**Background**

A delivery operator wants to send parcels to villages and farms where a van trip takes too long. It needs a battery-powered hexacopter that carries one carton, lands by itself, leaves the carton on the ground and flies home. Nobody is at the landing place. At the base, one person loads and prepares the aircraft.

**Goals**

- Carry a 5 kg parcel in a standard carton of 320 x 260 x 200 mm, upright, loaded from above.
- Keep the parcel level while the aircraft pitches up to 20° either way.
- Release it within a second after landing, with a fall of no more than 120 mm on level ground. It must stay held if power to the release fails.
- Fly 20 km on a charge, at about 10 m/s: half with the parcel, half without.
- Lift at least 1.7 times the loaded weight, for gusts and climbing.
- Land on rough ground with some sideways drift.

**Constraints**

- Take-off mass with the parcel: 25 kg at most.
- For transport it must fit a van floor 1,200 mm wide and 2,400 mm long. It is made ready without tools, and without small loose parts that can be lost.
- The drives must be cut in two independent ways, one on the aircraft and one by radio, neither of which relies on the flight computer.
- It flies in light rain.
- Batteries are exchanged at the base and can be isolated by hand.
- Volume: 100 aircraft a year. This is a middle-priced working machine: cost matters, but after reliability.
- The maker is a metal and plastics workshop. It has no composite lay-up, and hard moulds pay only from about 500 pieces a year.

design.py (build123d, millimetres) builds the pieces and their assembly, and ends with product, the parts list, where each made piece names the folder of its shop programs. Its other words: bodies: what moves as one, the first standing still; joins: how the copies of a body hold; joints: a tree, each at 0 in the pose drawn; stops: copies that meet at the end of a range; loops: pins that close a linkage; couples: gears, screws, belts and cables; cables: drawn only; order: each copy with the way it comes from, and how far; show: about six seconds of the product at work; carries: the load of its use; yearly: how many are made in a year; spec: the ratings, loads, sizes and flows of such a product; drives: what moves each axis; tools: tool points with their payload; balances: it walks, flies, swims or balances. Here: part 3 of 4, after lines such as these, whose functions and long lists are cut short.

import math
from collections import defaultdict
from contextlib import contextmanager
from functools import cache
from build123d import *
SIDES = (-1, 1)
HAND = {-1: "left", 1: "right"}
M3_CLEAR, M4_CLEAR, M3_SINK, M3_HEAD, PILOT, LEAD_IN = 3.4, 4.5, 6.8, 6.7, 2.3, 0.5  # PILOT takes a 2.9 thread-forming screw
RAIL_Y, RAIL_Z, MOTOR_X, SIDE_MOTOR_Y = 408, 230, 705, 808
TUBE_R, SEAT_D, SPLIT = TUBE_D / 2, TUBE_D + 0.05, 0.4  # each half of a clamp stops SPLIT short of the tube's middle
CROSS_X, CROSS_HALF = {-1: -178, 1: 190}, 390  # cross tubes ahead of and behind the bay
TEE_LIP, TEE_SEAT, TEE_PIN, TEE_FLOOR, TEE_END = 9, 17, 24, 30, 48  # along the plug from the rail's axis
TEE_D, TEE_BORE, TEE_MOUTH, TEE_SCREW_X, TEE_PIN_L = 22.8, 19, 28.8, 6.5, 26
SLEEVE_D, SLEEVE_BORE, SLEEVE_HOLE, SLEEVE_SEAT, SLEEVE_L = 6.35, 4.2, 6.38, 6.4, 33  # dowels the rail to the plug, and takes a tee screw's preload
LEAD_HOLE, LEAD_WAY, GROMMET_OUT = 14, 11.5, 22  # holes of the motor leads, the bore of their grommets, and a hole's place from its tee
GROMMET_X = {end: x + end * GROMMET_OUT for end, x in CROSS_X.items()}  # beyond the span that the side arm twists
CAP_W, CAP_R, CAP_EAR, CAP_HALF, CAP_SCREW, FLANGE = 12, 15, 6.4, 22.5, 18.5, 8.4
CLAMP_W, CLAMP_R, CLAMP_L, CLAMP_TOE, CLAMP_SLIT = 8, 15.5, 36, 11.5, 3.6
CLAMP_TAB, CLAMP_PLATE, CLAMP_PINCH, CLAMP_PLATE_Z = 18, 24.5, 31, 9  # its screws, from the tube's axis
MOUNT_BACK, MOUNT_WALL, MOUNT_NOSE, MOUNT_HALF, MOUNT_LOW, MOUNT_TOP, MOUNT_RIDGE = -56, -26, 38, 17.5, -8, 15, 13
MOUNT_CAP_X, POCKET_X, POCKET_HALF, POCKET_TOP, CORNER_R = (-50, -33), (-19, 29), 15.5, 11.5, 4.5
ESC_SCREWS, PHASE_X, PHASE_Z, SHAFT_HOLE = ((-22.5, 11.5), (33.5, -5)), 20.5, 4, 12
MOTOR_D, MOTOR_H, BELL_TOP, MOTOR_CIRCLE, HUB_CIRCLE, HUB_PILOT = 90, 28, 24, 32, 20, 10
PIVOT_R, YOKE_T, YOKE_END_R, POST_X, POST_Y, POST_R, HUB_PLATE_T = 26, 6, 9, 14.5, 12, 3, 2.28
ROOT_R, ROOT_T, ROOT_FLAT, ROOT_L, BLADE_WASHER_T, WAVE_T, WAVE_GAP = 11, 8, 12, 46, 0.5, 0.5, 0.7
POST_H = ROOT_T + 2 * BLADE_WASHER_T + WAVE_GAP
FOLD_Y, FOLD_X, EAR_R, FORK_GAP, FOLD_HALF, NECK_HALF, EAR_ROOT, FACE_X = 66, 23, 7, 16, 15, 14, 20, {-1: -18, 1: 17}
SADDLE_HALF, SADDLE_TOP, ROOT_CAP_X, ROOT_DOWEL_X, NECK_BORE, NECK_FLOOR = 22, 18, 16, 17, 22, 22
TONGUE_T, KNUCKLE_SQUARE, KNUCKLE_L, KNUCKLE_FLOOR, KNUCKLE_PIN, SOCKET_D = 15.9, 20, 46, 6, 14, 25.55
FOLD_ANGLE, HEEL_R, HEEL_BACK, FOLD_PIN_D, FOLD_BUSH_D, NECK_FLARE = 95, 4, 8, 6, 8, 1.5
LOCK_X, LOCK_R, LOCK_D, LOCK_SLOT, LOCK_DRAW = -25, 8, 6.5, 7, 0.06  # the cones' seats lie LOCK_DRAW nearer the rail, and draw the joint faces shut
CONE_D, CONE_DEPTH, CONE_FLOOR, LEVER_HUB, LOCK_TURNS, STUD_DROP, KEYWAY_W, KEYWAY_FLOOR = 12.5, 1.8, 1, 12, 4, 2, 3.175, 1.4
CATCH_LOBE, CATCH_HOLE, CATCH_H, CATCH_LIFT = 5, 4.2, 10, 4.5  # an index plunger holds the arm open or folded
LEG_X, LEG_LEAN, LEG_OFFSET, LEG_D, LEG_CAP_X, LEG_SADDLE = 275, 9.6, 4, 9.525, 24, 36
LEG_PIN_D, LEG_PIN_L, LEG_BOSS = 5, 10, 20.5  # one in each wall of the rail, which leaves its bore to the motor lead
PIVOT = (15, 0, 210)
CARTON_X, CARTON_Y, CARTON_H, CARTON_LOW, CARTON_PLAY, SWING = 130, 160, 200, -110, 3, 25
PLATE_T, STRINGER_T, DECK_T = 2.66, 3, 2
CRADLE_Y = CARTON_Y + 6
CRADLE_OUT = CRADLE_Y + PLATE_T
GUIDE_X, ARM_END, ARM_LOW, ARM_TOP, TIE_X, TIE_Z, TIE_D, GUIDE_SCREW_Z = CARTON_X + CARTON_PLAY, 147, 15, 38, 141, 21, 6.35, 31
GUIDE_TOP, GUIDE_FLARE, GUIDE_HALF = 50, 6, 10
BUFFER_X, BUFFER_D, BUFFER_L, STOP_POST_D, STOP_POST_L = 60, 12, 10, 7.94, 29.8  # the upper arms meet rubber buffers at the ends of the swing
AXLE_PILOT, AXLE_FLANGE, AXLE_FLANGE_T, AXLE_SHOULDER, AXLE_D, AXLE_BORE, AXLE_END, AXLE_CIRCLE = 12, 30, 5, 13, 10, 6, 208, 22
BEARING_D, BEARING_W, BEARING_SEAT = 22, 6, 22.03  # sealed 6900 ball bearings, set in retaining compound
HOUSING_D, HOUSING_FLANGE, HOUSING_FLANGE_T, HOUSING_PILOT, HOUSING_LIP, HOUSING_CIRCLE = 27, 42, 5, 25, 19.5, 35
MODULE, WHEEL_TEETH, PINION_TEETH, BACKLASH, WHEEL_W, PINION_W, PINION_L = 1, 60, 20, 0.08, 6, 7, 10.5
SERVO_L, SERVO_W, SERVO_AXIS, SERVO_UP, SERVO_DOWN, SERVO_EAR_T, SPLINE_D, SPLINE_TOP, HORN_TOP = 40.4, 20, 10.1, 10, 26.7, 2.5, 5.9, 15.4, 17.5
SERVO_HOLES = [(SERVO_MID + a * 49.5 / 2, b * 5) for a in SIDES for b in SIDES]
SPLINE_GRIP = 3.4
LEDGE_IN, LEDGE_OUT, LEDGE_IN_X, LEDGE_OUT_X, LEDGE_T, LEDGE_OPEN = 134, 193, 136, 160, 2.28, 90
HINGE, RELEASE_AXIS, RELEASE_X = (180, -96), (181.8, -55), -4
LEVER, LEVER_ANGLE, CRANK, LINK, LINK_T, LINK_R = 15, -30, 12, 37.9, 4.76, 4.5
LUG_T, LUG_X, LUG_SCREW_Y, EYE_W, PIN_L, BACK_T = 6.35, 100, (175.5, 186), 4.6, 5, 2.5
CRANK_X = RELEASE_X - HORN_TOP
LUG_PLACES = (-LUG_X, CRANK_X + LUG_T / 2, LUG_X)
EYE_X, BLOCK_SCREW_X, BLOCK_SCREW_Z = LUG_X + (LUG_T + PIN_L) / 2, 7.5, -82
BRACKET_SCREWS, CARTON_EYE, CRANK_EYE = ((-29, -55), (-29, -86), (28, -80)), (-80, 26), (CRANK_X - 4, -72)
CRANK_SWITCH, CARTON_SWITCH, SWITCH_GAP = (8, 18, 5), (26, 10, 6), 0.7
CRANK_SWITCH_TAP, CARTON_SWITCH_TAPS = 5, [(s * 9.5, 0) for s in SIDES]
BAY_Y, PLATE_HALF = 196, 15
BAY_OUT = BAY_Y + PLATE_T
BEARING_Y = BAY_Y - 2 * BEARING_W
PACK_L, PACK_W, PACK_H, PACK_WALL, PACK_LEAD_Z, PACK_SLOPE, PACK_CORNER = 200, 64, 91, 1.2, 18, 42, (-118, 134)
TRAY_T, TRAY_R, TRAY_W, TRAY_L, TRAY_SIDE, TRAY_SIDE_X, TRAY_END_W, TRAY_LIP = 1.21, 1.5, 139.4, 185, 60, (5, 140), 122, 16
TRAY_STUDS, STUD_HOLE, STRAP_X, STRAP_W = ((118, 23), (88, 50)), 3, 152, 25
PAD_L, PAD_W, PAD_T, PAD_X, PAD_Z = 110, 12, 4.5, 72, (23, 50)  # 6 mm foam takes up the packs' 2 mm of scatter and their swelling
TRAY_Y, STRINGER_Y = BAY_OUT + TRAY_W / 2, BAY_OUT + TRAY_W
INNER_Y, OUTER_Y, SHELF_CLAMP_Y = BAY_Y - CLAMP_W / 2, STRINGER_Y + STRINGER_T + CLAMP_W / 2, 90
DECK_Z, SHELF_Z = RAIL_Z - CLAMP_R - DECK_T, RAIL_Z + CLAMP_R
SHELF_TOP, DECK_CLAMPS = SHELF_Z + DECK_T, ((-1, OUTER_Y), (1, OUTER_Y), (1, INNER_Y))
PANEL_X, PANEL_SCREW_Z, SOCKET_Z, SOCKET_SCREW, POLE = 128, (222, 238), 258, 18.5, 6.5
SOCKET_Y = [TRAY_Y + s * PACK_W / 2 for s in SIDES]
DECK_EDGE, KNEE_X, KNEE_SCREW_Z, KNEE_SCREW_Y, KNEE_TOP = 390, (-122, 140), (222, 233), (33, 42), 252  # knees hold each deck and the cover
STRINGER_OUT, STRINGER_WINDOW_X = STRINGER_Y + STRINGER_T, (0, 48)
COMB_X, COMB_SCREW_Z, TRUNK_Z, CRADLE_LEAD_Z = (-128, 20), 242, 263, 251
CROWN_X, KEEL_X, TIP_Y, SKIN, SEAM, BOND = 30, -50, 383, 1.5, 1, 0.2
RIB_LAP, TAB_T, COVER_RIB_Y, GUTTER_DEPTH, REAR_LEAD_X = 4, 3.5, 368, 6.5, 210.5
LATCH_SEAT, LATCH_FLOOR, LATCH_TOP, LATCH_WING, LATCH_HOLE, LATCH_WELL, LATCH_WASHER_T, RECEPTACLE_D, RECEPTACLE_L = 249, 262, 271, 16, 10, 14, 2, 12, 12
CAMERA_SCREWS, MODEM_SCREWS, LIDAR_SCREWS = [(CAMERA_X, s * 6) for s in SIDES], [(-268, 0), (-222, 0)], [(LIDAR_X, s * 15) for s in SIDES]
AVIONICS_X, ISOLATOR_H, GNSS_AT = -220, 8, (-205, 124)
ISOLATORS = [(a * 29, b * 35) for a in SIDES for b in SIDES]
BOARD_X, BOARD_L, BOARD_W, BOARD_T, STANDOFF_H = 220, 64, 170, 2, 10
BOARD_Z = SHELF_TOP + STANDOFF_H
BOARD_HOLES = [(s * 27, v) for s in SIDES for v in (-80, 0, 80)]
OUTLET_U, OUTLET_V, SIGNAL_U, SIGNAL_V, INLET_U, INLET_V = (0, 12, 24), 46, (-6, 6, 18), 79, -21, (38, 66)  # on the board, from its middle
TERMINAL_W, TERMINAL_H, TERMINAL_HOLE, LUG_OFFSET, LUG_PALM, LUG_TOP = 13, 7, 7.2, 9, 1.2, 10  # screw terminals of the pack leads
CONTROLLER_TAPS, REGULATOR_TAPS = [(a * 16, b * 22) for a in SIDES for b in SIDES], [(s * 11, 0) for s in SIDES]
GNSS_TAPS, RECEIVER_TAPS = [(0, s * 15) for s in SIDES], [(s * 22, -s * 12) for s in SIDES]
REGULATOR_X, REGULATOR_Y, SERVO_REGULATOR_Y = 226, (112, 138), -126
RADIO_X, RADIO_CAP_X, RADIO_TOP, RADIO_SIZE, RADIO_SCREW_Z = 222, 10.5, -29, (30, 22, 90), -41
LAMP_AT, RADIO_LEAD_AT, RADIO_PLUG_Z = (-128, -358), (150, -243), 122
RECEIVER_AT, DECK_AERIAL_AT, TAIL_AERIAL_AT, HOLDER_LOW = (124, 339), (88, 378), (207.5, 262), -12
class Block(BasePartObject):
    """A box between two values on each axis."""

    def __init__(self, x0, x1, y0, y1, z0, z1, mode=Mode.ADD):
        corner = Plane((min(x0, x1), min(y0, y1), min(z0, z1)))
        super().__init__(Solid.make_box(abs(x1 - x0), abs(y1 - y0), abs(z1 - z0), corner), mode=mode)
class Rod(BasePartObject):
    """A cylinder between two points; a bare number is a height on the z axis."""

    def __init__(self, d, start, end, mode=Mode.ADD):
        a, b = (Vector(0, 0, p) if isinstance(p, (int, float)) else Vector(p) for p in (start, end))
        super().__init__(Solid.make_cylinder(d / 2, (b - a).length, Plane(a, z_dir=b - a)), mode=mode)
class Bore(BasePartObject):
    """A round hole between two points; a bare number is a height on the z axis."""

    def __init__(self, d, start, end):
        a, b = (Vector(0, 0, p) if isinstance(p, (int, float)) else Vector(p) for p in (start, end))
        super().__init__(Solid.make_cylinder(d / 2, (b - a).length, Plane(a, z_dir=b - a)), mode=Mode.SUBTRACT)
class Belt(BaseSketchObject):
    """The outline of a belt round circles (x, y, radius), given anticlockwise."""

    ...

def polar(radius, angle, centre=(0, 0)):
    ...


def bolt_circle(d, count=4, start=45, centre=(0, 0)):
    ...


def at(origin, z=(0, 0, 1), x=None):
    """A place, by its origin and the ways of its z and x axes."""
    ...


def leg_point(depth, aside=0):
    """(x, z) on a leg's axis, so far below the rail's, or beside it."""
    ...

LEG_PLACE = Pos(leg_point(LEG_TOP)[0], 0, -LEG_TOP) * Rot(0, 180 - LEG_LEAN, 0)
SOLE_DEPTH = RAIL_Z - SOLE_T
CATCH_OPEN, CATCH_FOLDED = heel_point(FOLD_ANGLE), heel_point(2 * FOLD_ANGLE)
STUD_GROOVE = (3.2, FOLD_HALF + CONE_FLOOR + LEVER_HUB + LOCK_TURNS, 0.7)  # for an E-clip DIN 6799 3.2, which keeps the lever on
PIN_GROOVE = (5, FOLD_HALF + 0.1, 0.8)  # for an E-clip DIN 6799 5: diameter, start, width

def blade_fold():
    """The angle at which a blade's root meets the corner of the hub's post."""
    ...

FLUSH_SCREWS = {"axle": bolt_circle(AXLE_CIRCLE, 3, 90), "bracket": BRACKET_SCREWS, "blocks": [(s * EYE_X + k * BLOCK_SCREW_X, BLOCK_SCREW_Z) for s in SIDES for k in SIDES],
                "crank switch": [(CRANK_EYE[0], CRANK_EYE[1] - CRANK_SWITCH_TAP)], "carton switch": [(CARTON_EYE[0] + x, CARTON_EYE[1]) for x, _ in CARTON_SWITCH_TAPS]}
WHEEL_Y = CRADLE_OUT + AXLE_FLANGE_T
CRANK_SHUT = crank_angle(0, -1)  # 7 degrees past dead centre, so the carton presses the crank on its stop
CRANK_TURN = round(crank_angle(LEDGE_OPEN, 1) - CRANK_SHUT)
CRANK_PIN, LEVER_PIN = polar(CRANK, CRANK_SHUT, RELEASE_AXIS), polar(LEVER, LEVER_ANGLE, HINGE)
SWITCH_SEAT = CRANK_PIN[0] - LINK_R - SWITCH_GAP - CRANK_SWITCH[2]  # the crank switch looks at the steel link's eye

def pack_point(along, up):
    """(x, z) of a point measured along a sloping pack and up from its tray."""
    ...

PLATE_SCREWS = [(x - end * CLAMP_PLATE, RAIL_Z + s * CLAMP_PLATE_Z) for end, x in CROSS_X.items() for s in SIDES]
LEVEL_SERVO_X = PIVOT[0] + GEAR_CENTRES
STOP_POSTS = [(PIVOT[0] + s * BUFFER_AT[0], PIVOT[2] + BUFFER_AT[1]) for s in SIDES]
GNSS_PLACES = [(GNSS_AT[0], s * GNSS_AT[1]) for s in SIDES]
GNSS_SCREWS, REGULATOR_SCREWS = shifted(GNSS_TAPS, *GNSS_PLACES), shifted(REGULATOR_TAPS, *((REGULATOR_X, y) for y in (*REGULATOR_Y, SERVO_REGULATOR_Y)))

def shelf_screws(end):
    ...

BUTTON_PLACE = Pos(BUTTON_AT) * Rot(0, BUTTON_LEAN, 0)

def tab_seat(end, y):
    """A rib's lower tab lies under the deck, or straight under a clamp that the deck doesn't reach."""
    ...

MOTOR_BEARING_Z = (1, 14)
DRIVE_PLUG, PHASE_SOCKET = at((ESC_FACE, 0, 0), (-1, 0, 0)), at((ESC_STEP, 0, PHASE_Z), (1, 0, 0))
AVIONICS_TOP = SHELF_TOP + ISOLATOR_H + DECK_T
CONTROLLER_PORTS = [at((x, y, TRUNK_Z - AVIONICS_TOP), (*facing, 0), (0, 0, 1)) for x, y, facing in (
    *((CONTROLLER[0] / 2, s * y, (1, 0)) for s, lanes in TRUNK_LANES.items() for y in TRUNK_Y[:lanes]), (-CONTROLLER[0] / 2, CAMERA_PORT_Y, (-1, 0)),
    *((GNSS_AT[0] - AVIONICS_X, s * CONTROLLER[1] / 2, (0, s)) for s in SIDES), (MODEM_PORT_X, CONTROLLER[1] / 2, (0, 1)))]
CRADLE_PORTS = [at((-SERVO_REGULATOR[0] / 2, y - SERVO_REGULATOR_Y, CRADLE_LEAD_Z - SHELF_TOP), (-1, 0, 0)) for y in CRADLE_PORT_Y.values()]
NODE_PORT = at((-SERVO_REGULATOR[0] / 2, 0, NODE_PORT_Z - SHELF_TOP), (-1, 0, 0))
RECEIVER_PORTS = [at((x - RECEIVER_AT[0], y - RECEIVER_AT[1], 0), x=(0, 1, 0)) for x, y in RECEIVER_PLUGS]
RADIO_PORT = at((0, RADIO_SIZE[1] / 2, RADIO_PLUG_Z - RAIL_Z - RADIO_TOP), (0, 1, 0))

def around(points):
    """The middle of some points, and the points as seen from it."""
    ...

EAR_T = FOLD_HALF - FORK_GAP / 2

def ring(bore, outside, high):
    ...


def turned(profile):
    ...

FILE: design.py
def make_terminal_boot():
    """Slides down the lead, over lug, screw and terminal."""
    half = TERMINAL_W / 2 - 0.04
    with BuildPart() as boot:
        for wall, mode in ((1.2, Mode.ADD), (0, Mode.SUBTRACT)):
            Block(-half - wall, half + wall, -half - wall, half + wall, 0.3, TERMINAL_H + 4.5 + wall, mode=mode)
            Block(-LUG_OFFSET - 4.2 - wall, 0, -half - wall, half + wall, TERMINAL_H - 0.2 - wall, TERMINAL_H + 4.5 + wall, mode=mode)
        Block(-LUG_OFFSET - 4.2, 0, -5, 5, 0, TERMINAL_H, mode=Mode.SUBTRACT)
        with Locations((-LUG_OFFSET, 0)):
            Bore(7.2, TERMINAL_H, TERMINAL_H + LUG_TOP)  # stretched 5 % over the lug's barrel
    return boot.part


def make_cable_lug():
    with BuildPart() as lug:
        with BuildSketch():
            Belt([(0, 0, 5.5), (-LUG_OFFSET, 0, 3.9)])
            Circle(2.65, mode=Mode.SUBTRACT)
        extrude(amount=LUG_PALM)
        with Locations((-LUG_OFFSET, 0)):
            Rod(7.6, LUG_PALM, LUG_TOP)
    return lug.part


def make_cable_bush():
    bore, length = LEAD_WAY, MOUNT_TOP - POCKET_TOP
    return turned([(bore, -length), (LEAD_HOLE - 1, -length), (LEAD_HOLE + 0.08, 1 - length), (LEAD_HOLE + 0.08, 0), (LEAD_HOLE + 2.5, 0), (LEAD_HOLE + 2.5, 1.5), (bore, 1.5)])


def make_cord_grip():
    """Closed round the motor lead and pushed into the knuckle's floor; its lip takes the fold's pull off the drive plug."""
    hole, back = LEAD_HOLE + 0.08, -KNUCKLE_FLOOR
    return turned([(MOTOR_CABLE, back - 3), (hole - 1, back - 3), (hole + 1.4, back), (hole, back), (hole, 0), (hole + 2.4, 0), (hole + 2.4, 1.5), (MOTOR_CABLE, 1.5)])


def make_isolator():
    return turned([(0, -6), (3, -6), (3, 0), (8, 0), (8, ISOLATOR_H), (3, ISOLATOR_H), (3, 3), (0, 3)])


def clip(groove, outside, thickness, gap):
    """A retaining ring, open toward -x."""
    with BuildPart() as part:
        add(ring(groove, outside, thickness))
        Block(-outside, 0, -gap / 2, gap / 2, 0, thickness, mode=Mode.SUBTRACT)
    return part.part


# ---------------------------------------------------------------- pieces

def made(material, finish, *names, **more):
    return {name: {"folder": name.lower().replace(" ", "_"), "material": material, "finish": finish, **more} for name in names}


def unit(name, material, finish, grams, threads=(), **more):
    return {"bought": name, "material": material, "finish": finish, "grams": grams, **({"threads": list(threads)} if threads else {}), **more}


def thread(d, start, end, male=False):
    return {"male": male, "d": d, "pitch": {3: 0.5, 4: 0.7, 5: 0.8, 6: 1, 12: 0.75}[d], "from": list(start), "to": list(end)}


def tapped(points, d, start, end):
    return [thread(d, (x, y, start), (x, y, end)) for x, y in points]


AL6061, AL7075, ANODISED, LAMINATE, NYLON, WHITE = "aluminium 6061-T6", "aluminium 7075-T6", "black anodised", "#35353a plastic", "black plastic", "white plastic"
MOTOR = "brushless outrunner motor 8110, 100 KV, 44 V 35 A, 3.3 N m"
SERVO = "sealed servo actuator 40 x 20, steel gears, aluminium horn, 270 deg, 7.4 V 4 A, 3.2 N m"
PACK = "hard-case high-density lithium polymer battery pack 6S 22.2 V 22 Ah 10C, 2 kg, with protection and thermistor"
SENSOR = "hollow-shaft Hall angle sensor, bore 10, 5 V"
CATCH = "miniature index plunger M6, pin 4, travel 4.5, sprung, stainless"
RIBS = {f"{part} rib {place} {HAND[side]}": (end, side * y) for part, end in (("Nose", -1), ("Tail", 1)) for place, y in (("inner", INNER_Y), ("outer", OUTER_Y)) for side in SIDES}
PIECES = {
    **made(AL6061, ANODISED, "Rail", "Rail doubler", "Cross tube", "Arm tube", "Tee plug", "Tee sleeve", "Clamp cap", "Plate clamp", "Arm root", "Arm knuckle", "Motor mount", "Hub plate",
           "Cradle tie", "Bearing housing", "Ledge", "Ledge lug", "Nut plate", "Cradle side", "Bay plate", "Stop post"),
    **made("mild steel S235", "black zinc steel", "Link"),
    **made(AL7075, ANODISED, "Leg", "Hub", "Gear wheel"),
    **made("aluminium 5052-H32", ANODISED, "Battery tray"),
    **made("stainless steel 303", "stainless steel", "Fold pin", "Stub axle", "Lock stud", "Lock cone"),
    **made("brass C360", "brass", "Pinion"),
    **made("acetal (POM)", WHITE, "Fold bush"),
    **made("PA6-GF30", NYLON, "Blade CW", "Blade CCW"),
    **made("rubber EPDM", "black rubber", "Sole"),
    **made("phenolic laminate", LAMINATE, "Stringer", "Deck left", "Deck right", "Front shelf", "Rear shelf", "Avionics deck"),
    **made("PA12", NYLON, "Leg bracket", "Foot", "Carton guide left", "Carton guide right", "Hinge block", "Servo bracket",
           "Plug panel left", "Plug panel right", "Radio bracket", "Aerial holder", "Cable comb", "Deck knee"),
    **made("PA12", WHITE, *RIBS, "Cover rib left", "Cover rib right", "Nose gutter", "Tail gutter"),
    **made("ASA", WHITE, "Nose", "Tail", "Cover"),
    **made("FR4", "green plastic", "Power board"),
    **made(AL6061, ANODISED, "Hinge lug"),
    "Motor base": unit(MOTOR, "aluminium", ANODISED, 55, tapped(bolt_circle(MOTOR_CIRCLE), 4, 0, 6.5)),
    "Motor stator": unit(MOTOR, "copper on silicon steel", "copper", 195),
    "Motor bearing": unit(MOTOR, "bearing steel", "steel", 6),
    "Motor bell": unit(MOTOR, "aluminium and steel", ANODISED, 118, tapped(bolt_circle(HUB_CIRCLE), 3, MOTOR_H, MOTOR_H - 8)),
    "Speed controller": unit("brushless speed controller 12S 44 V 50 A, opto-isolated PWM input, potted", "aluminium", "grey anodised", 60),
    "Servo case": unit(SERVO, "pa6, glass-filled", NYLON, 63.8),
    "Servo output": unit(SERVO, "steel", "steel", 1.2, tapped([(0, 0)], 3, SPLINE_TOP, SPLINE_TOP - 6)),
    "Servo horn": unit(SERVO, "aluminium", ANODISED, 2, tapped([(CRANK, 0)], 3, HORN_TOP, HORN_TOP - 5)),
    "Angle sensor case": unit(SENSOR, "PBT", NYLON, 9),
    "Angle sensor rotor": unit(SENSOR, "PBT", NYLON, 2),
    "Crank switch": unit("inductive proximity switch 18 x 8 x 5, 2.5 mm on steel, 5 V", "PBT", NYLON, 2, tapped([(0, CRANK_SWITCH_TAP)], 3, 0, CRANK_SWITCH[2])),
    "Carton switch": unit("reflective optical switch 26 x 10 x 6, 5 V", "PBT", NYLON, 3, tapped(CARTON_SWITCH_TAPS, 3, 0, CARTON_SWITCH[2])),
    "Battery pack": unit(PACK, "ABS", NYLON, 90),
    "Pack cells": unit(PACK, "lithium polymer", "aluminium", 1910),
    "Battery strap": unit("hook-and-loop strap 25 x 500", "fabric", "black fabric", 12, flexible=True),
    "Pack pad": unit("self-adhesive EPDM foam strip 110 x 12 x 6", "foam", "black rubber", 1.2),
    "Pack socket": unit("keyed two-pole panel socket, 7 mm pins, 150 A", "nylon", "yellow plastic", 18),
    "Pack plug": unit("keyed two-pole anti-spark plug, 7 mm pins, 150 A", "nylon", "yellow plastic", 16),
    "Motor socket": unit("XT60 board socket, 60 A", "nylon", "yellow plastic", 3.5),
    "Motor plug": unit("XT60 plug, 60 A", "nylon", "yellow plastic", 3.5),
    "Drive plug": unit("overmoulded round plug 11 mm, latching, two poles of 40 A and two signal pins", "nylon", NYLON, 4),
    "Phase plug": unit("keyed three-pole plug, 40 A", "nylon", "yellow plastic", 2),
    "Signal plug": unit("keyed signal plug, 6 poles of 5 A, friction lock", "nylon", NYLON, 0.4),
    "Cradle plug": unit("keyed signal plug, 12 poles of 5 A, friction lock", "nylon", NYLON, 0.9),
    "Power terminal": unit("board screw terminal 13 x 13, M5, 180 A", "brass", "tin", 9, tapped([(0, 0)], 5, TERMINAL_H, -BOARD_T)),
    "Terminal boot": unit("insulating rubber boot for an M5 terminal and its lug", "rubber", "red rubber", 1.2),
    "Cable lug": unit("angled ring lug for 8 mm2, M5", "copper", "tin", 3),
    "Flight controller": unit("flight controller with three inertial units and barometer, 5 V 3 W", "aluminium", "grey anodised", 70, tapped(CONTROLLER_TAPS, 3, 0, 6)),
    "Satellite receiver": unit("GNSS receiver with aerial and compass, 5 V 0.5 W", "ABS", NYLON, 32, tapped(GNSS_TAPS, 3, 0, 6)),
    "Modem": unit("LTE modem with internal aerials, 5 V 3 W", "aluminium", "aluminium", 60, tapped(around(MODEM_SCREWS)[1], 3, 0, -6)),
    "Camera": unit("pilot's camera 22 x 22, 5 V 1 W", "ABS", NYLON, 18, tapped(around(CAMERA_SCREWS)[1], 3, 0, -6)),
    "Range finder": unit("laser range finder with landing camera, 5 V 1 W", "ABS", NYLON, 22, tapped(around(LIDAR_SCREWS)[1], 3, 0, -6)),
    "Avionics regulator": unit("potted step-down regulator, 60 V to 5 V 5 A", "aluminium", ANODISED, 18, tapped(REGULATOR_TAPS, 3, 0, 6)),
    "Servo regulator": unit("potted servo regulator with CAN node, 60 V to 7.4 V 12 A", "aluminium", ANODISED, 45, tapped(REGULATOR_TAPS, 3, 0, 6)),
    "Radio": unit("telemetry and video radio with rod aerial, 5 V 3 W", "ABS", NYLON, 75,
                  [thread(3, (s * RADIO_SIZE[0] / 2, 0, RADIO_SCREW_Z - RADIO_TOP), (s * (RADIO_SIZE[0] / 2 - 7), 0, RADIO_SCREW_Z - RADIO_TOP)) for s in SIDES]),
    "Receiver": unit("control and flight-termination receiver with relay contact, 12 to 60 V 1 W", "ABS", NYLON, 26, tapped(RECEIVER_TAPS, 3, 0, -6)),
    "Aerial": unit("V dipole aerial on a 75 mm stalk, M5", "ABS", NYLON, 9, [thread(5, (0, 0, 0), (0, 0, 8), True)]),
    "Status lamp": unit("self-adhesive LED beacon 26 mm, amber, 5 V 1 W", "PC", "#8a6a2a plastic", 8),
    "Arming button": unit("sealed latching push button switch M12 x 0.75, 60 V 0.5 A", "stainless steel 303", "red paint", 8, [thread(12, (0, 0, 0), (0, 0, -14), True)]),
    "Button nut": {"bought": "ISO4035 M12x0.75"},
    "Button washer": unit("EPDM rubber washer 12 x 17 x 1.2", "rubber", "black rubber", 0.15),
    "Carton": unit("parcel in a 320 x 260 x 200 carton", "card", "white paint", 5000, prop=True),
    "Lock lever": unit("clamping lever nut M6, tapped through, lever 45 mm, nylon on steel", "steel", NYLON, 10, tapped([(0, 0)], 6, 0, LEVER_HUB)),
    "Catch body": unit(CATCH, "stainless steel 303", "blackened steel", 4, [thread(6, (0, 0, 0), (0, 0, 0.5 - EAR_T), True)]),
    "Catch pin": unit(CATCH, "stainless steel 303", NYLON, 2.5),
    "Cover stud": unit("special quarter-turn stud 5 x 22 with cross pin, flange head and finger wing 9 x 3 x 16, stainless", "stainless steel 303", "stainless steel", 11.5),
    "Stud receptacle": unit("press-in quarter-turn receptacle 12 x 12, with ramps and detent", "stainless steel 303", "stainless steel", 6),
    "Stud washer": unit("EPDM foam washer 8.5 x 13.5 x 3", "foam", "black rubber", 0.05),  # squeezed by a third
    "Blade screw": unit("shoulder screw 6 x 12, M5, ISO 7379, 12.9, zinc flake", "alloy steel 12.9", "black zinc steel", 6.4, [thread(5, (0, 0, 0), (0, 0, -9.5), True)]),
    "Pivot screw": unit("shoulder screw 4 x 5, M3 x 4, stainless", "stainless steel 303", "stainless steel", 1.5, [thread(3, (0, 0, 0), (0, 0, -4), True)]),
    "Blade washer": unit("ptfe washer 6.2 x 18 x 0.5", "PTFE", WHITE, 0.25),
    "Wave washer": unit("wave spring 6.4 x 18 x 0.5, free height 1.4, 190 N/mm", "stainless spring steel 301", "stainless steel", 0.85, flexible=True),
    "Saddle washer": unit("saddle washer 6.4 x 12.5 for 1 1/8 inch tube, anodised", "aluminium", ANODISED, 0.5),
    "Stop buffer": unit("rubber sleeve 8 x 12 x 10", "rubber", "black rubber", 0.75),
    "Grommet": unit("rubber grommet for a 14 mm hole, bore 11.5, 1.5 mm panel", "rubber", "black rubber", 0.5, flexible=True),
    "Deep grommet": unit("rubber grommet for a 14 mm hole, bore 11.5, 3 mm panel", "rubber", "black rubber", 0.6, flexible=True),

    "Cable bush": unit("rubber cable bush, flanged, for a 14 mm hole, bore 11.5", "rubber", "black rubber", 0.6),
    "Cord grip": unit("split rubber strain relief bush for a 14 mm hole, round cord 8", "rubber", "black rubber", 1.4, flexible=True),
    "Pinion washer": unit("wide washer 3.2 x 9 x 0.8, stainless", "stainless steel 304", "stainless steel", 0.35),
    "Isolator": unit("rubber buffer mount 8 x 8 M3, stud 6 mm and tapped hole", "rubber", "black rubber", 1.5, [thread(3, (0, 0, 0), (0, 0, -6), True), *tapped([(0, 0)], 3, ISOLATOR_H, 3)]),
    "Standoff": unit("hexagon standoff M3 x 10, female-female, 5.5 across flats, anodised", "aluminium", ANODISED, 0.5, tapped([(0, 0)], 3, 0, STANDOFF_H)),
    "Circlip": unit("shaft circlip DIN 471 10 x 1, groove 9.6 x 1.1", "stainless spring steel 301", "stainless steel", 0.4, flexible=True),
    "E-clip": {"bought": "DIN6799 5"},
    "Keeper clip": {"bought": "DIN6799 3.2"},
    "Bearing inner ring": {"bought": "BEARING 6900"},
    "Bearing outer ring": {"bought": "BEARING 6900"},
    "Clinch stud": {"bought": "STUD M3x10"},
    "Tapping screw": {"bought": "TAPPING 2.9x9.5"},
    "Flush tapping screw": unit("countersunk tapping screw 2.9 x 9.5, ISO 7050", "steel", "black zinc steel", 0.45, [{"male": True, "d": 2.9, "pitch": -1.1, "from": [0, 0, -1.3], "to": [0, 0, -9.5]}]),
    "Lock nut M3": {"bought": "ISO10511 M3"},
    "Thin nut M5": {"bought": "ISO4035 M5"},
    **{f"Spring pin {d}x{length}": unit(f"stainless spring pin {d} x {length}, ISO 8752", "stainless spring steel 301", "stainless steel", grams)
       for d, length, grams in ((3, 6, 0.2), (4, 10, 0.6), (4, TEE_PIN_L, 1.5), (LEG_PIN_D, LEG_PIN_L, 0.9))},
    **{f"Insert {size}": {"bought": f"INSERT {size}"} for size in ("M3x6", "M5x8")},
    **{f"Cap screw {size}": {"bought": f"ISO4762 {size}", "finish": "black zinc steel"} for size in ("M3x14", "M3x25", "M4x8")},
    **{f"Button screw {size}": {"bought": f"ISO7380 {size}", "finish": "black zinc steel"} for size in ("M3x6", "M3x8", "M3x10", "M3x12", "M4x10", "M4x40", "M5x8")},
    **{f"Flush screw {size}": {"bought": f"ISO10642 {size}", "finish": "black zinc steel"} for size in ("M3x6", "M3x8", "M3x10")},
}


# ---------------------------------------------------------------- places, in the order of assembly

PLACES, BODIES, STEPS = defaultdict(list), defaultdict(list, frame=[]), [[]]
JOINS, JOINTS, STOPS, LOOPS, COUPLES, DRIVES = [], [], [], [], [], []
X, Y, Z, HERE = Vector(1, 0, 0), Vector(0, 1, 0), Vector(0, 0, 1), Location()


def numbers(vector):
    return [round(v, 4) + 0.0 for v in vector]


def point(frame, *local):
    return numbers((frame * Pos(*local)).position)


def way(frame, local):
    return numbers((frame * Pos(local)).position - frame.position)


def copy(piece, place, body="frame"):
    """Places one more copy of a piece, and gives its name."""
    PLACES[piece].append(place)
    BODIES[body].append(name := f"{piece}-{len(PLACES[piece])}")
    return name


def step(names, frame=None, side=None, travel=30):
    """The copies come from that side of the frame; a list of moves leads from their place outward."""
    route = {"path": [way(frame, move) for move in side]} if isinstance(side, list) else {"from": way(frame, side), "travel": travel} if side else {}
    STEPS[-1].append({"put": names, **route})


def fit(piece, frame, local=HERE, side=None, travel=30, body="frame", **joins):
    """One copy goes in from that side of the frame; glue=copy and the like name its joins."""
    step([name := copy(piece, frame * local, body)], frame, side, travel)
    JOINS.extend([name, other, how] for how, other in joins.items())
    return name


def fasten(piece, frame, points, side, body="frame", travel=16, **joins):
    """Screws, nuts and the like at these points, with their z axes toward the side that they come from."""
    step(names := [copy(piece, frame * at(p, tuple(side)), body) for p in points], frame, side, travel)
    JOINS.extend([name, other, how] for name in names for how, other in joins.items())
    return names


def level(points, z):
    return [(*p, z) for p in points]


def upright(points, y):
    return [(x, y, z) for x, z in points]


@contextmanager
def group(name, frame, side, travel):
    """What is fitted inside is built aside, and then goes in as one."""
    STEPS.append([])
    yield
    steps = STEPS.pop()
    STEPS[-1].append({"group": name, "steps": steps})
    step(["@" + name], frame, side, travel)


def joint(name, kind, on, frame, local, axis, **more):
    """A joint moves the body of its own name."""
    JOINTS.append({"name": name, "type": kind, "on": on, "moves": name, "at": point(frame, *local), "axis": way(frame, axis), **more})


def fit_caps(frame, places, seat, tube_copy, body="frame"):
    """Caps on the -z side of a tube along x, drawn against its seat."""
    for x in places:
        fit("Clamp cap", frame, at((x, 0, 0), (1, 0, 0), (0, 1, 0)), -Z, 20, body, clamp=tube_copy)
    fasten("Cap screw M3x14", frame, [(x, s * CAP_SCREW, -CAP_EAR) for x in places for s in SIDES], -Z, body, 20)
    JOINS.append([seat, tube_copy, "clamp"])


def fit_inserts(frame, places, bracket):
    fasten("Insert M3x6", frame, [(x, s * CAP_SCREW, -SPLIT) for x in places for s in SIDES], Z, press=bracket)  # knurled and melted in


def build_rail(side):
    frame = at((0, side * RAIL_Y, RAIL_Z), (0, 0, -side))
    with group(f"{HAND[side]} rail", HERE, Y * side, 30):
        rail = fit("Rail", frame)
        doublers = {(end, side): fit("Rail doubler", frame, at((x, 0, 0), (0, 0, end), (end, 0, 0)), X * end, MOTOR_X - abs(x), glue=rail) for end, x in CROSS_X.items()}
    return rail, doublers


def build_cross_member(end):
    middle, plugs = Pos(CROSS_X[end], 0, RAIL_Z), {}
    with group(f"{'front' if end < 0 else 'rear'} cross member", HERE, Y, 30):
        cross = fit("Cross tube", middle, Rot(0, 0, -90 * end))
        for side in SIDES:
            for y, toward, up in ((SHELF_CLAMP_Y, end, -1), (INNER_Y, -end, 1), (OUTER_Y, -end, 1)):
                if (end, side, y) == (1, 1, OUTER_Y):
                    with group("aerial holder", HERE, Y, 150):
                        holder = fit("Aerial holder", middle, Pos(0, TAIL_AERIAL_AT[1], 0), glue=cross)
                        fasten("Insert M5x8", HERE, level([TAIL_AERIAL_AT], RAIL_Z + HOLDER_LOW), -Z, press=holder)  # knurled and melted in
                clamp = fit("Plate clamp", middle, at((0, side * y, 0), (0, -toward * up, 0), (toward, 0, 0)), Y * side, CROSS_HALF - y + 10, clamp=cross)
                fasten("Spring pin 3x6", middle, [(toward * (6 - CLAMP_R), side * y, 0)], X * -toward, press=clamp)
            plugs[end, side] = fit("Tee plug", middle, at((0, side * RAIL_Y, 0), (0, -side, 0)), Y * side, 40, glue=cross)
            fasten(f"Spring pin 4x{TEE_PIN_L}", middle, [(0, side * (RAIL_Y - TEE_PIN), -TEE_PIN_L / 2)], Z, travel=30, press=plugs[end, side])
        # The bay's clamps are pinched before any plate bridges their slits
        fasten("Cap screw M3x25", middle, [(-end * CLAMP_PINCH, s * y, -CLAMP_R) for s in SIDES for y in (INNER_Y, OUTER_Y)], -Z, travel=35)
    return plugs


def build_frame():
    left, doublers = build_rail(-1)
    plugs = build_cross_member(-1) | build_cross_member(1)
    right, more = build_rail(1)
    JOINS.extend([plugs[tee], doubler, "glue"] for tee, doubler in (doublers | more).items())
    for rail, frame in zip((left, right), PLACES["Rail"]):
        screws = [(x + s * TEE_SCREW_X, 0) for x in CROSS_X.values() for s in SIDES]
        fasten("Tee sleeve", frame, upright(screws, TEE_SEAT), -Y, travel=40, glue=rail)
        fasten("Saddle washer", frame, upright(screws, TEE_SEAT - SLEEVE_L), -Y)
        fasten("Button screw M4x40", frame, upright(screws, TEE_SEAT - SLEEVE_L), -Y, travel=45)
        step([copy("Grommet", frame), *(copy("Deep grommet", frame * Pos(x, 0, 0)) for x in GROMMET_X.values())], frame, Y, 10)
    return {-1: left, 1: right}


def build_leg(end, side, rail):
    frame, caps = at((end * LEG_X, side * RAIL_Y, RAIL_Z), x=(end, 0, 0)), (-LEG_CAP_X, LEG_CAP_X)
    down = Vector(way(LEG_PLACE, Z))
    with group(f"{'front' if end < 0 else 'rear'} {HAND[side]} leg", frame, -Z, 30):
        bracket = fit("Leg bracket", frame)
        fit_inserts(frame, caps, bracket)
        leg = fit("Leg", frame, LEG_PLACE, down, 100, glue=bracket)
        foot = fit("Foot", frame, HERE, down, glue=leg)
        fit("Sole", frame, Pos(leg_point(SOLE_DEPTH)[0], 0, -RAIL_Z), -Z, 10, glue=foot)
    for s in SIDES:
        pin, = fasten(f"Spring pin {LEG_PIN_D}x{LEG_PIN_L}", frame, [(0, s * (LEG_BOSS - LEG_PIN_L), 0)], Y * s, travel=11, press=rail)
        JOINS.append([pin, bracket, "press"])
    JOINS.append([bracket, rail, "glue"])  # a hard landing with drift twists the saddle with 59 N m
    fit_caps(frame * Rot(180, 0, 0), caps, bracket, rail)


def fold_frame(side):
    return at((0, side * RAIL_Y, RAIL_Z), (0, 0, side))


def build_root(side, rail):
    frame = fold_frame(side)
    with group(f"{HAND[side]} arm root", frame, Y, 30):
        root = fit("Arm root", frame)
        fasten("Spring pin 4x10", frame, [(s * ROOT_DOWEL_X, SADDLE_TOP + 1, 0) for s in SIDES], -Y, travel=25, press=root)
        fasten("Cable bush", frame, [(0, NECK_FLOOR, 0)], Y, travel=FOLD_Y, press=root)
    fit_caps(frame * Rot(-90, 0, 0), (-ROOT_CAP_X, ROOT_CAP_X), root, rail)
    JOINS.append([root, rail, "glue"])  # the arm's thrust twists the rail with 34 N m
    return root


def cradle_frame(side):
    return at(PIVOT, x=(side, 0, 0))


def release_servo(side):
    return cradle_frame(side) * at((RELEASE_X, *RELEASE_AXIS), (-1, 0, 0), (0, 0, 1))


def build_release(side):
    """One side of the cradle, with its axle, ledge, link and servo."""
    frame, servo = cradle_frame(side), release_servo(side)
    crank, ledge, link = (f"{HAND[side]} {name}" for name in ("release", "ledge", "link"))

    def flush(screw, what, head=M3_HEAD):
        fasten(screw, frame, upright(FLUSH_SCREWS[what], CRADLE_Y + (M3_SINK - head) / 2), -Y, "cradle")

    cheek = fit("Cradle side", frame, at((0, CRADLE_OUT, 0), (0, -1, 0)), body="cradle")
    axle = fit("Stub axle", frame, at((0, 0, 0), (0, 1, 0)), Y, body="cradle")
    flush("Flush screw M3x8", "axle")
    bracket = fit("Servo bracket", frame, HERE, Y, body="cradle")
    flush("Flush tapping screw", "bracket", 5.5)
    step(parts := [copy("Servo case", servo, "cradle"), copy("Servo output", servo, crank), copy("Servo horn", servo * Rot(0, 0, 90 - CRANK_SHUT), crank)], frame, Y)
    fasten("Tapping screw", servo, level(SERVO_HOLES, SERVO_EAR_T), Z, "cradle", 10)
    fasten("Flush screw M3x6", servo, [(0, 0, HORN_TOP - (M3_SINK - M3_HEAD) / 2)], Z, crank, 10)
    fit("Crank switch", frame, at(upright([CRANK_EYE], SWITCH_SEAT)[0], (0, 1, 0)), Y, 25, "cradle")
    flush("Flush screw M3x10", "crank switch")
    fit("Carton switch", frame, at(upright([CARTON_EYE], CRADLE_OUT)[0], (0, 1, 0)), Y, body="cradle")  # clears once that side of the carton has fallen 64 mm
    flush("Flush screw M3x8", "carton switch")
    for s in SIDES:
        fit("Hinge block", frame, Pos(s * EYE_X, 0, 0), Y, body="cradle")
    flush("Flush tapping screw", "blocks", 5.5)
    with group(f"{ledge} with lugs", frame, -Z, 30):
        fit("Ledge", frame, Pos(0, 0, CARTON_LOW - LEDGE_T), body=ledge)
        for x in LUG_PLACES:
            fit("Hinge lug" if abs(x) == LUG_X else "Ledge lug", frame, at((x, 0, 0), (1, 0, 0)), Z, body=ledge)
        fasten("Button screw M3x8", frame, [(x, y, CARTON_LOW - LEDGE_T) for x in LUG_PLACES for y in LUG_SCREW_Y], -Z, ledge)
    for s in SIDES:
        fasten("Pivot screw", frame, [(s * (LUG_X + LUG_T / 2), *HINGE)], X * s, ledge)
    along = (0, LEVER_PIN[0] - CRANK_PIN[0], LEVER_PIN[1] - CRANK_PIN[1])
    fit("Link", frame, at((CRANK_X - (PIN_L - LINK_T) / 2, *CRANK_PIN), (-1, 0, 0), along), Y, body=link)
    fasten("Pivot screw", frame, [(CRANK_X, *CRANK_PIN)], -X, crank)
    fasten("Pivot screw", frame, [(CRANK_X, *LEVER_PIN)], -X, ledge)
    joint(crank, "hinge", "cradle", frame, (CRANK_X, *RELEASE_AXIS), X, range=[0, CRANK_TURN])  # opened with the cradle centred, so that the carton lands flat
    joint(link, "hinge", crank, frame, (CRANK_X - PIN_L / 2, *CRANK_PIN), X)
    joint(ledge, "hinge", "cradle", frame, (EYE_X, *HINGE), X)
    LOOPS.append({"between": [link, ledge], "at": point(frame, CRANK_X - PIN_L / 2, *LEVER_PIN), "axis": way(frame, X)})
    STOPS.append({"joint": crank, "at": 0, "between": [parts[2], bracket]})
    DRIVES.append({"joint": crank, "by": parts[:2], "rated": 1.05, "peak": 3.2, "speed": 460})
    return axle, cheek


LEVEL_SERVO = at((LEVEL_SERVO_X, -BAY_Y, PIVOT[2]), (0, 1, 0), (-1, 0, 0))


def tray_frame(side):
    return Pos(PACK_CORNER[0], side * TRAY_Y, PACK_CORNER[1]) * Rot(0, -PACK_SLOPE, 0)


def socket_frames(side):
    """All four sockets lie alike, as the packs do: minus, the keyed end, is toward +y."""
    return [at((PANEL_X - 3.5, side * y, SOCKET_Z), (-1, 0, 0)) for y in SOCKET_Y]


def build_bay_side(side, cheek):
    """A bay plate with the pivot's bearings, the tray, the plug panel and the stringer."""
    pivot, tray, out = cradle_frame(side) * at((0, 0, 0), (0, 1, 0)), tray_frame(side), Y * side
    standing = lambda y, thickness: at((0, side * y + thickness * (side > 0), 0), (0, -1, 0))
    fit("Bay plate", standing(BAY_Y, PLATE_T))
    for end, place in zip(SIDES, STOP_POSTS):
        post, = fasten("Stop post", HERE, upright([place], side * BAY_Y), -out)
        buffer, = fasten("Stop buffer", HERE, upright([place], side * (BAY_Y - STOP_POST_L + BUFFER_L)), -out, glue=post)
        STOPS.append({"joint": "cradle", "at": end * SWING, "between": [cheek, buffer]})
    fasten("Button screw M4x10", HERE, upright(STOP_POSTS, side * BAY_OUT), out)
    for x in COMB_X:
        fit("Cable comb", at((x, side * BAY_Y, 0), x=(side, 0, 0)), HERE, -Y)
    fasten("Tapping screw", HERE, [(x, side * BAY_OUT, COMB_SCREW_Z) for x in COMB_X], out)
    housing = fit("Bearing housing", pivot, HERE, -Z)
    for y in (BEARING_Y + BEARING_W, BEARING_Y):
        step(rings := [copy("Bearing outer ring", pivot * Pos(0, 0, y)), copy("Bearing inner ring", pivot * Pos(0, 0, y), "cradle")], pivot, -Z)
        JOINS.append([rings[0], housing, "glue"])
    if side < 0:
        fasten("Button screw M3x8", pivot, level(bolt_circle(HOUSING_CIRCLE), BAY_OUT), Z)
        step(parts := [copy("Servo case", LEVEL_SERVO), copy("Servo output", LEVEL_SERVO * Rot(0, 0, -180 / PINION_TEETH), "pinion")], LEVEL_SERVO, Z, 40)
        fasten("Nut plate", LEVEL_SERVO, [(along, 0, -PLATE_T) for along, _ in SERVO_HOLES[::2]], -Z)
        fasten("Button screw M3x10", LEVEL_SERVO, level(SERVO_HOLES, SERVO_EAR_T), Z)
        face = SPLINE_TOP - SPLINE_GRIP + PINION_L
        pinion = fit("Pinion", LEVEL_SERVO, at((0, 0, face), (0, 0, -1)) * Rot(0, 0, 180 / PINION_TEETH), Z, body="pinion", press=parts[1])  # a push fit on the spline
        fasten("Pinion washer", LEVEL_SERVO, [(0, 0, face)], Z, "pinion")
        fasten("Button screw M3x12", LEVEL_SERVO, [(0, 0, face + 0.8)], Z, "pinion")
        joint("pinion", "hinge", "frame", LEVEL_SERVO, (0, 0, SERVO_UP), Z)
        COUPLES.append({"follows": "pinion", "drive": "cradle", "ratio": -WHEEL_TEETH / PINION_TEETH, "between": [pinion, "Gear wheel-1"]})
        DRIVES.append({"joint": "cradle", "by": parts, "rated": 3, "peak": 9, "speed": 150})
    with group(f"{HAND[side]} tray", HERE, out, 40):
        name, wall = fit("Battery tray", tray), TRAY_W / 2 - TRAY_T
        fit("Pack pad", tray, at((TRAY_LIP - PAD_W / 2, 0, PACK_H + PAD_T), (0, 0, -1), (0, 1, 0)), -Z, glue=name)
        for s in SIDES:
            step(studs := [copy("Clinch stud", tray * at(p, (0, s, 0))) for p in upright(TRAY_STUDS, s * wall)], tray, Y * -s, 15)
            JOINS.extend([stud, name, "press"] for stud in studs)
            fasten("Pack pad", tray, [(PAD_X, s * wall, z) for z in PAD_Z], Y * -s, glue=name)
    with group(f"{HAND[side]} plug panel", HERE, out, 40):
        fit(f"Plug panel {HAND[side]}", HERE)
        for socket in socket_frames(side):
            fit("Pack socket", socket, HERE, Z)
            fasten("Tapping screw", socket, [(s * SOCKET_SCREW, 0, 3) for s in SIDES], Z)
    with group(f"{HAND[side]} stringer", HERE, out, 30):
        fit("Stringer", HERE, standing(STRINGER_Y, STRINGER_T))
        for x in KNEE_X:
            knee = fit("Deck knee", at((x, side * STRINGER_OUT, 0), x=(side, 0, 0)), HERE, Y)
            fasten("Stud receptacle", HERE, [(x, side * COVER_RIB_Y, LATCH_SEAT)], Z, travel=20, press=knee)  # knurled and melted in
        fasten("Tapping screw", HERE, [(x, side * STRINGER_Y, z) for x in KNEE_X for z in KNEE_SCREW_Z], -out)
    for y, toward in ((BAY_Y, -out), (STRINGER_OUT, out)):
        fasten("Lock nut M3", HERE, upright([pack_point(*p) for p in TRAY_STUDS], side * y), toward)
        fasten("Tapping screw", HERE, [(PANEL_X, side * y, z) for z in PANEL_SCREW_Z], toward)
    return pivot


def build_bay():
    joint("cradle", "hinge", "frame", HERE, PIVOT, Y, range=[-SWING, SWING])
    axles, cheeks, middle = {}, {}, Pos(PIVOT)
    with group("cargo bay", HERE, -Z, 120):
        with group("left cradle side", HERE, None, 0):
            axles[-1], cheeks[-1] = build_release(-1)
        for end in SIDES:
            with group(f"{'front' if end < 0 else 'rear'} tie", HERE, Y, 20):
                fit("Cradle tie", middle, at((end * TIE_X, 0, TIE_Z), (0, 1, 0)), body="cradle")
                for side in SIDES:
                    fit(f"Carton guide {HAND[end * side]}", middle, at((end * TIE_X, side * (CRADLE_Y - GUIDE_HALF), TIE_Z), x=(end, 0, 0)), Y * side, body="cradle")
        with group("right cradle side", HERE, Y, 30):
            axles[1], cheeks[1] = build_release(1)
        for side in SIDES:
            fasten("Button screw M3x10", cradle_frame(side), [(s * TIE_X, CRADLE_OUT, TIE_Z) for s in SIDES], Y, "cradle")
            fasten("Tapping screw", cradle_frame(side), [(s * TIE_X, CRADLE_OUT, GUIDE_SCREW_Z) for s in SIDES], Y, "cradle")
        fit("Gear wheel", cradle_frame(-1), at((0, WHEEL_Y, 0), (0, 1, 0)), Y, 40, "cradle")
        fasten("Button screw M3x10", cradle_frame(-1), upright(bolt_circle(AXLE_CIRCLE, 3, 30), WHEEL_Y + WHEEL_W), Y, "cradle")
        for side in SIDES:
            with group(f"{HAND[side]} bay side", HERE, Y * side, 45):
                pivot = build_bay_side(side, cheeks[side])
            fit("Circlip", pivot, Pos(0, 0, BAY_Y + 0.05), Z, 15, "cradle")
        seat = pivot * Pos(0, 0, BAY_OUT)
        step(sensor := [copy("Angle sensor case", seat), copy("Angle sensor rotor", seat, "cradle")], pivot, Z, 20)
        JOINS.append([sensor[1], axles[1], "glue"])
        fasten("Button screw M3x10", seat, level(bolt_circle(HOUSING_CIRCLE), 2), Z)
    for side in SIDES:
        fasten("Button screw M3x10", HERE, upright(PLATE_SCREWS, side * BAY_OUT), Y * side, travel=12)
        fasten("Button screw M3x10", HERE, upright(PLATE_SCREWS, side * STRINGER_Y), Y * -side, travel=12)


# Rotors: place, outward way, 1 for a motor on top of its tube, 1 for anticlockwise from above, angle of the blades
ROTORS = {"front left": ((-MOTOR_X, -RAIL_Y), (-1, 0, 0), -1, -1, 78), "side left": ((0, -SIDE_MOTOR_Y), (0, -1, 0), -1, 1, 82), "rear left": ((MOTOR_X, -RAIL_Y), (1, 0, 0), 1, -1, -17),
          "rear right": ((MOTOR_X, RAIL_Y), (1, 0, 0), 1, 1, 98), "side right": ((0, SIDE_MOTOR_Y), (0, 1, 0), -1, -1, 40), "front right": ((-MOTOR_X, RAIL_Y), (-1, 0, 0), -1, 1, 88)}


def mount_frame(name):
    place, outward, up, _, _ = ROTORS[name]
    return at((*place, RAIL_Z), (0, 0, up), outward)


def build_drive(name, tube_copy, body="frame"):
    frame, rotor = mount_frame(name), f"{name} rotor"
    seat, (_, _, up, spin, angle) = frame * Pos(0, 0, MOUNT_TOP), ROTORS[name]
    bell = at(seat.position, (0, 0, up), (*polar(1, angle), 0))
    with group(f"{name} drive", frame, [Z * 4.5, X * 40], 0):  # the plug slides into the tube, then the pin drops into its hole
        mount = fit("Motor mount", frame, body=body)
        fasten("Spring pin 3x6", frame, [(MOUNT_CAP_X[1], 0, MOUNT_TOP - 6)], Z, body, press=mount)
        fasten("Cable bush", frame, [(PHASE_X, 0, POCKET_TOP)], -Z, body, 40, press=mount)
        parts = [copy("Motor base", seat, body), copy("Motor stator", seat, body), copy("Motor bell", bell, rotor)]
        step(parts + [copy("Motor bearing", seat * Pos(0, 0, z), body) for z in MOTOR_BEARING_Z], frame, Z)
        fasten("Cap screw M4x8", frame, level(bolt_circle(MOTOR_CIRCLE), POCKET_TOP), -Z, body, 30)
        with group(f"{name} controller", frame, -Z, 30):
            controller = fit("Speed controller", frame, body=body)
            fit("Phase plug", frame, PHASE_SOCKET, X, 10, body, press=controller)  # held by its sprung contacts
        fasten("Button screw M3x8", frame, level(ESC_SCREWS, MOUNT_LOW - 2), -Z, body)
        fit("Drive plug", frame, DRIVE_PLUG, -X, 50, body, snap=controller)  # on the lead that has been drawn through the tube
    fit_caps(frame, MOUNT_CAP_X, mount, tube_copy, body)
    joint(rotor, "hinge", body, seat, (0, 0, 10), Z * (up * spin))
    DRIVES.append({"joint": rotor, "by": parts[1:], "rated": 1.8, "peak": 3.2, "speed": 3600 * 6})
    return bell * Pos(0, 0, MOTOR_H)


def build_arm(side, root):
    """To fold the arm: four turns of the lever, on which the stud drops, and a pull on the catch."""
    frame, name = fold_frame(side), f"side {HAND[side]}"
    arm, lock, drop, catch = (f"{HAND[side]} arm {part}" for part in ("fold", "lock", "stud", "catch"))
    with group(f"{HAND[side]} arm", frame, Y, 30):
        knuckle = fit("Arm knuckle", frame, body=arm)
        fit("Fold bush", frame, Pos(FOLD_X, FOLD_Y, 0), -Z, body=arm, press=knuckle)
        arm_tube = fit("Arm tube", mount_frame(name), HERE, X, 50, arm, glue=knuckle)
        for s in SIDES:
            fasten("Spring pin 3x6", frame, [(0, FOLD_Y + KNUCKLE_PIN, s * (FOLD_HALF - 6))], Z * s, arm, press=knuckle)
        hub = build_drive(name, arm_tube, arm)
        fasten("Cord grip", frame, [(0, FOLD_Y, 0)], -Y, arm, press=knuckle)
    pin = at(point(frame, FOLD_X, FOLD_Y, 0), (0, 0, -1))
    fit("Fold pin", pin, HERE, -Z, 40)
    fit("E-clip", pin, Pos(0, 0, PIN_GROOVE[1] + 0.05), X, 15)
    ear = Pos(point(frame, *CATCH_OPEN, side * FOLD_HALF))
    step(plunger := [copy("Catch body", ear), copy("Catch pin", ear, catch)], ear, Z, 20)
    middle = Pos(point(frame, LOCK_X, FOLD_Y, 0))
    stud = fit("Lock stud", middle, Rot(0, 0, 180), -Z, 55, drop)
    key, = fasten("Spring pin 3x6", middle, [(-KEYWAY_FLOOR - 0.1, 0, 0)], -X, arm, press=knuckle)
    with group(f"{HAND[side]} lock lever", middle, Z, 25):
        lever = fit("Lock lever", middle, at((0, 0, FOLD_HALF + CONE_FLOOR), x=(0, side, 0)), body=lock)
        cone = fit("Lock cone", middle, Pos(0, 0, FOLD_HALF), -Z, 10, lock, glue=lever)
    keeper = fit("Keeper clip", middle, Pos(0, 0, STUD_GROOVE[1] + 0.02), X, 15, drop)
    undone = {lock: 360 * LOCK_TURNS}
    joint(catch, "slide", "frame", ear, (0, 0, 0), Z, range=[0, CATCH_LIFT], holds_by=plunger[::-1])
    joint(arm, "hinge", "frame", frame, (FOLD_X, FOLD_Y, 0), -Z, range=[0, FOLD_ANGLE], after={**undone, drop: STUD_DROP, catch: CATCH_LIFT}, holds_by=[plunger[1], knuckle])
    joint(drop, "slide", arm, middle, (0, 0, 0), -Z, range=[0, STUD_DROP], after=undone, holds_by=[cone, root])
    joint(lock, "screw", drop, middle, (0, 0, FOLD_HALF + LEVER_HUB / 2), Z, pitch=1, range=[0, undone[lock]])
    STOPS.extend({"joint": moving, "at": end, "between": pair} for moving, end, pair in (
        (arm, 0, [knuckle, root]), (arm, FOLD_ANGLE, [knuckle, root]), (lock, 0, [cone, root]), (lock, undone[lock], [lever, keeper]),
        (drop, 0, [stud, root]), (drop, STUD_DROP, [stud, key]), (catch, 0, plunger[::-1]), (catch, CATCH_LIFT, plunger[::-1])))
    return hub


def build_propeller(name, frame):
    rotor, (_, _, up, spin, _), top = f"{name} rotor", ROTORS[name], YOKE_T + POST_H
    pivots = [(s * PIVOT_R, 0) for s in SIDES]
    with group(f"{name} propeller", frame, Z, 30):
        hub = fit("Hub", frame, body=rotor)
        washers = fasten("Blade washer", frame, level(pivots, YOKE_T), Z, rotor)
        for s, washer, letter in zip(SIDES, washers, "AB"):
            fold, middle = f"{name} blade {letter}", (s * PIVOT_R, 0, YOKE_T + BLADE_WASHER_T + ROOT_T / 2)
            one = fit("Blade CCW" if spin > 0 else "Blade CW", frame, at(middle, (0, 0, up), (s, 0, 0)), Z, body=fold)
            joint(fold, "hinge", rotor, frame, middle, Z, range=[-blade_fold(), blade_fold()], holds_by=[washer, one])  # pressed by the wave washer
            STOPS.extend({"joint": fold, "at": k * blade_fold(), "between": [one, hub]} for k in SIDES)
        fasten("Blade washer", frame, level(pivots, top - WAVE_GAP - BLADE_WASHER_T), Z, rotor)
        fasten("Wave washer", frame, level(pivots, top - WAVE_GAP), Z, rotor)
        fit("Hub plate", frame, Pos(0, 0, top), Z, body=rotor)
        fasten("Blade screw", frame, level(pivots, YOKE_T), Z, rotor, 30)
        fasten("Thin nut M5", frame, level(pivots, 0), -Z, rotor)
    fasten("Cap screw M3x25", frame, level(bolt_circle(HUB_CIRCLE), top + HUB_PLATE_T), Z, rotor, 30)


OUTLETS = {(side, u): Pos(BOARD_X + u, side * OUTLET_V, BOARD_Z + BOARD_T) * Rot(0, 0, 90 * side) for side in SIDES for u in OUTLET_U}
INLETS = [(BOARD_X + INLET_U, side * v) for side in SIDES for v in INLET_V]


def plug_in(piece, frame, ports, socket):
    for port in ports:
        fit(piece, frame * port, HERE, Z, 6, press=socket)  # held by its friction lock


def build_avionics():
    for end in SIDES:
        with group("nose avionics" if end < 0 else "tail avionics", HERE, Z, 60):
            shelf = fit("Front shelf" if end < 0 else "Rear shelf", Pos(0, 0, SHELF_Z))
            for piece, screws in (("Camera", CAMERA_SCREWS), ("Modem", MODEM_SCREWS)) if end < 0 else (("Range finder", LIDAR_SCREWS),):
                fit(piece, Pos(*around(screws)[0], SHELF_Z), HERE, -Z)
                fasten("Button screw M3x6", HERE, level(screws, SHELF_TOP), Z)
            if end < 0:
                deck_frame = Pos(AVIONICS_X, 0, 0)
                fasten("Isolator", deck_frame, level(ISOLATORS, SHELF_TOP), Z)
                fasten("Lock nut M3", deck_frame, level(ISOLATORS, SHELF_Z), -Z)
                with group("flight controller", HERE, Z, 30):
                    fit("Avionics deck", deck_frame, Pos(0, 0, AVIONICS_TOP - DECK_T))
                    controller = fit("Flight controller", deck_frame, Pos(0, 0, AVIONICS_TOP), Z)
                    fasten("Button screw M3x6", deck_frame, level(CONTROLLER_TAPS, AVIONICS_TOP - DECK_T), -Z)
                fasten("Button screw M3x6", deck_frame, level(ISOLATORS, AVIONICS_TOP), Z)
                fasten("Satellite receiver", HERE, level(GNSS_PLACES, SHELF_TOP), Z)
                fasten("Button screw M3x6", HERE, level(GNSS_SCREWS, SHELF_Z), -Z)
            else:
                board_frame = Pos(BOARD_X, 0, 0)
                fasten("Standoff", board_frame, level(BOARD_HOLES, SHELF_TOP), Z)
                fasten("Button screw M3x6", board_frame, level(BOARD_HOLES, SHELF_Z), -Z)
                with group("power board", HERE, Z, 30):
                    board = fit("Power board", board_frame, Pos(0, 0, BOARD_Z))
                    outlets = [fit("Motor socket", outlet, HERE, Z, solder=board) for outlet in OUTLETS.values()]
                    terminals = fasten("Power terminal", HERE, level(INLETS, BOARD_Z + BOARD_T), Z, solder=board)
                fasten("Button screw M3x6", board_frame, level(BOARD_HOLES, BOARD_Z + BOARD_T), Z)
                fasten("Avionics regulator", HERE, [(REGULATOR_X, y, SHELF_TOP) for y in REGULATOR_Y], Z)
                node = fit("Servo regulator", Pos(REGULATOR_X, SERVO_REGULATOR_Y, SHELF_TOP), HERE, Z)
                fasten("Button screw M3x6", HERE, level(REGULATOR_SCREWS, SHELF_Z), -Z)
        fasten("Button screw M3x10", HERE, level(shelf_screws(end)[:2], SHELF_TOP), Z)
        fasten("Cap screw M3x25", HERE, level(shelf_screws(end)[2:], SHELF_TOP), Z, travel=35)
    for outlet, socket in zip(OUTLETS.values(), outlets):
        fit("Motor plug", outlet, Pos(0, 0, 15), Z, press=socket)  # held by its sprung contacts
    fasten("Cable lug", HERE, level(INLETS, BOARD_Z + BOARD_T + TERMINAL_H), Z)
    fasten("Button screw M5x8", HERE, level(INLETS, BOARD_Z + BOARD_T + TERMINAL_H + LUG_PALM), Z)
    for plus, terminal in zip(INLETS[::2], terminals[::2]):
        fasten("Terminal boot", HERE, level([plus], BOARD_Z + BOARD_T), Z, travel=20, press=terminal)
    plug_in("Signal plug", PLACES["Flight controller"][0], CONTROLLER_PORTS, controller)
    plug_in("Signal plug", PLACES["Servo regulator"][0], [NODE_PORT], node)
    plug_in("Cradle plug", PLACES["Servo regulator"][0], CRADLE_PORTS, node)


def build_decks():
    for side in SIDES:
        with group(f"{HAND[side]} deck", HERE, -Z, 80):
            name = fit(f"Deck {HAND[side]}", Pos(0, 0, DECK_Z))
            if side < 0:
                fasten("Status lamp", HERE, level([LAMP_AT], DECK_Z), -Z, glue=name)
            else:
                receiver = fit("Receiver", seat := Pos(*RECEIVER_AT, DECK_Z), HERE, -Z)
                fasten("Button screw M3x6", seat, level(RECEIVER_TAPS, DECK_T), Z)
                plug_in("Signal plug", seat, RECEIVER_PORTS, receiver)
                fit("Aerial", Pos(*DECK_AERIAL_AT, DECK_Z), HERE, -Z)
                fasten("Thin nut M5", HERE, level([DECK_AERIAL_AT], DECK_Z + DECK_T), Z)
        fasten("Tapping screw", HERE, [(x, side * (STRINGER_OUT + y), DECK_Z) for x in KNEE_X for y in KNEE_SCREW_Y], -Z)

def build_radio(rail):
    frame = Pos(RADIO_X, -RAIL_Y, RAIL_Z)
    with group("radio", frame, -Z, 30):
        bracket = fit("Radio bracket", frame)
        fit_inserts(frame, (RADIO_CAP_X,), bracket)
        radio = fit("Radio", frame, Pos(0, 0, RADIO_TOP), -Z)
        plug_in("Signal plug", PLACES["Radio"][0], [RADIO_PORT], radio)
        for s in SIDES:
            fasten("Cap screw M3x14", frame, [(s * (RADIO_SIZE[0] / 2 + 9), 0, RADIO_SCREW_Z)], X * s)
    fit_caps(frame * Rot(180, 0, 0), (RADIO_CAP_X,), bracket, rail)


def build_fairings():
    """The ribs are screwed to the pinned clamps, which hold them while the skin is bonded on; after that each fairing comes off with its ribs."""
    for end, piece in ((-1, "Nose"), (1, "Tail")):
        places = {name: y for name, (where, y) in RIBS.items() if where == end}
        ribs = [fit(name, HERE, HERE, X * end, 60) for name in places]
        fasten("Button screw M3x12", HERE, [(CROSS_X[end] - end * CLAMP_TAB, y, tab_seat(end, y) - TAB_T) for y in places.values()], -Z, travel=60)
        fasten("Button screw M3x10", HERE, [(CROSS_X[end] - end * CLAMP_TAB, y, SHELF_Z + TAB_T) for y in places.values()], Z, travel=60)
        with group(piece.lower(), HERE, X * end, 200):
            skin = fit(piece, HERE)
            fit(f"{piece} gutter", HERE, HERE, X * -end, 150, glue=skin)
            if end > 0:
                fit("Button washer", BUTTON_PLACE, Pos(0, 0, -0.1), Z)
                fit("Arming button", BUTTON_PLACE, Pos(0, 0, 0.9), Z)
                fasten("Button washer", BUTTON_PLACE, [(0, 0, -SKIN)], -Z, travel=25)
                fasten("Button nut", BUTTON_PLACE, [(0, 0, -SKIN - 1)], -Z, travel=25)
        JOINS.extend([rib, skin, "glue"] for rib in ribs)
    fit("Aerial", Pos(*TAIL_AERIAL_AT, RAIL_Z + HOLDER_LOW), HERE, -Z)


def load():
    """What the operator does before a flight: packs and carton."""
    for side in SIDES:
        tray = tray_frame(side)
        for s in SIDES:
            step([copy(piece, tray * Pos(0, s * PACK_W / 2, 0)) for piece in ("Battery pack", "Pack cells")], tray, X, PACK_L)
        STEPS[-1].append({"put": [strap := copy("Battery strap", tray * Pos(STRAP_X, 0, 0))], "in_place": "tied"})  # closed by hook and loop
        count = len(PLACES["Battery strap"])
        JOINS.extend([strap, other, "tie"] for other in (f"Battery tray-{count}", f"Battery pack-{2 * count - 1}", f"Battery pack-{2 * count}"))
        for k, socket in enumerate(socket_frames(side)):
            fit("Pack plug", socket, Pos(0, 0, 3), Z, 15, press=f"Pack socket-{2 * count - 1 + k}")  # held by its sprung contacts
    fit("Carton", Pos(PIVOT), Pos(0, 0, CARTON_LOW), Z, 320, "drop")
    # The carton falls freely between its guides, after the ledges have lifted it 0.5 mm as the cranks pass dead centre
    joint("drop", "slide", "cradle", HERE, PIVOT, -Z, range=[0, DROP], comes_out=True, after={f"{hand} release": CRANK_TURN for hand in HAND.values()}, holds_by="load")
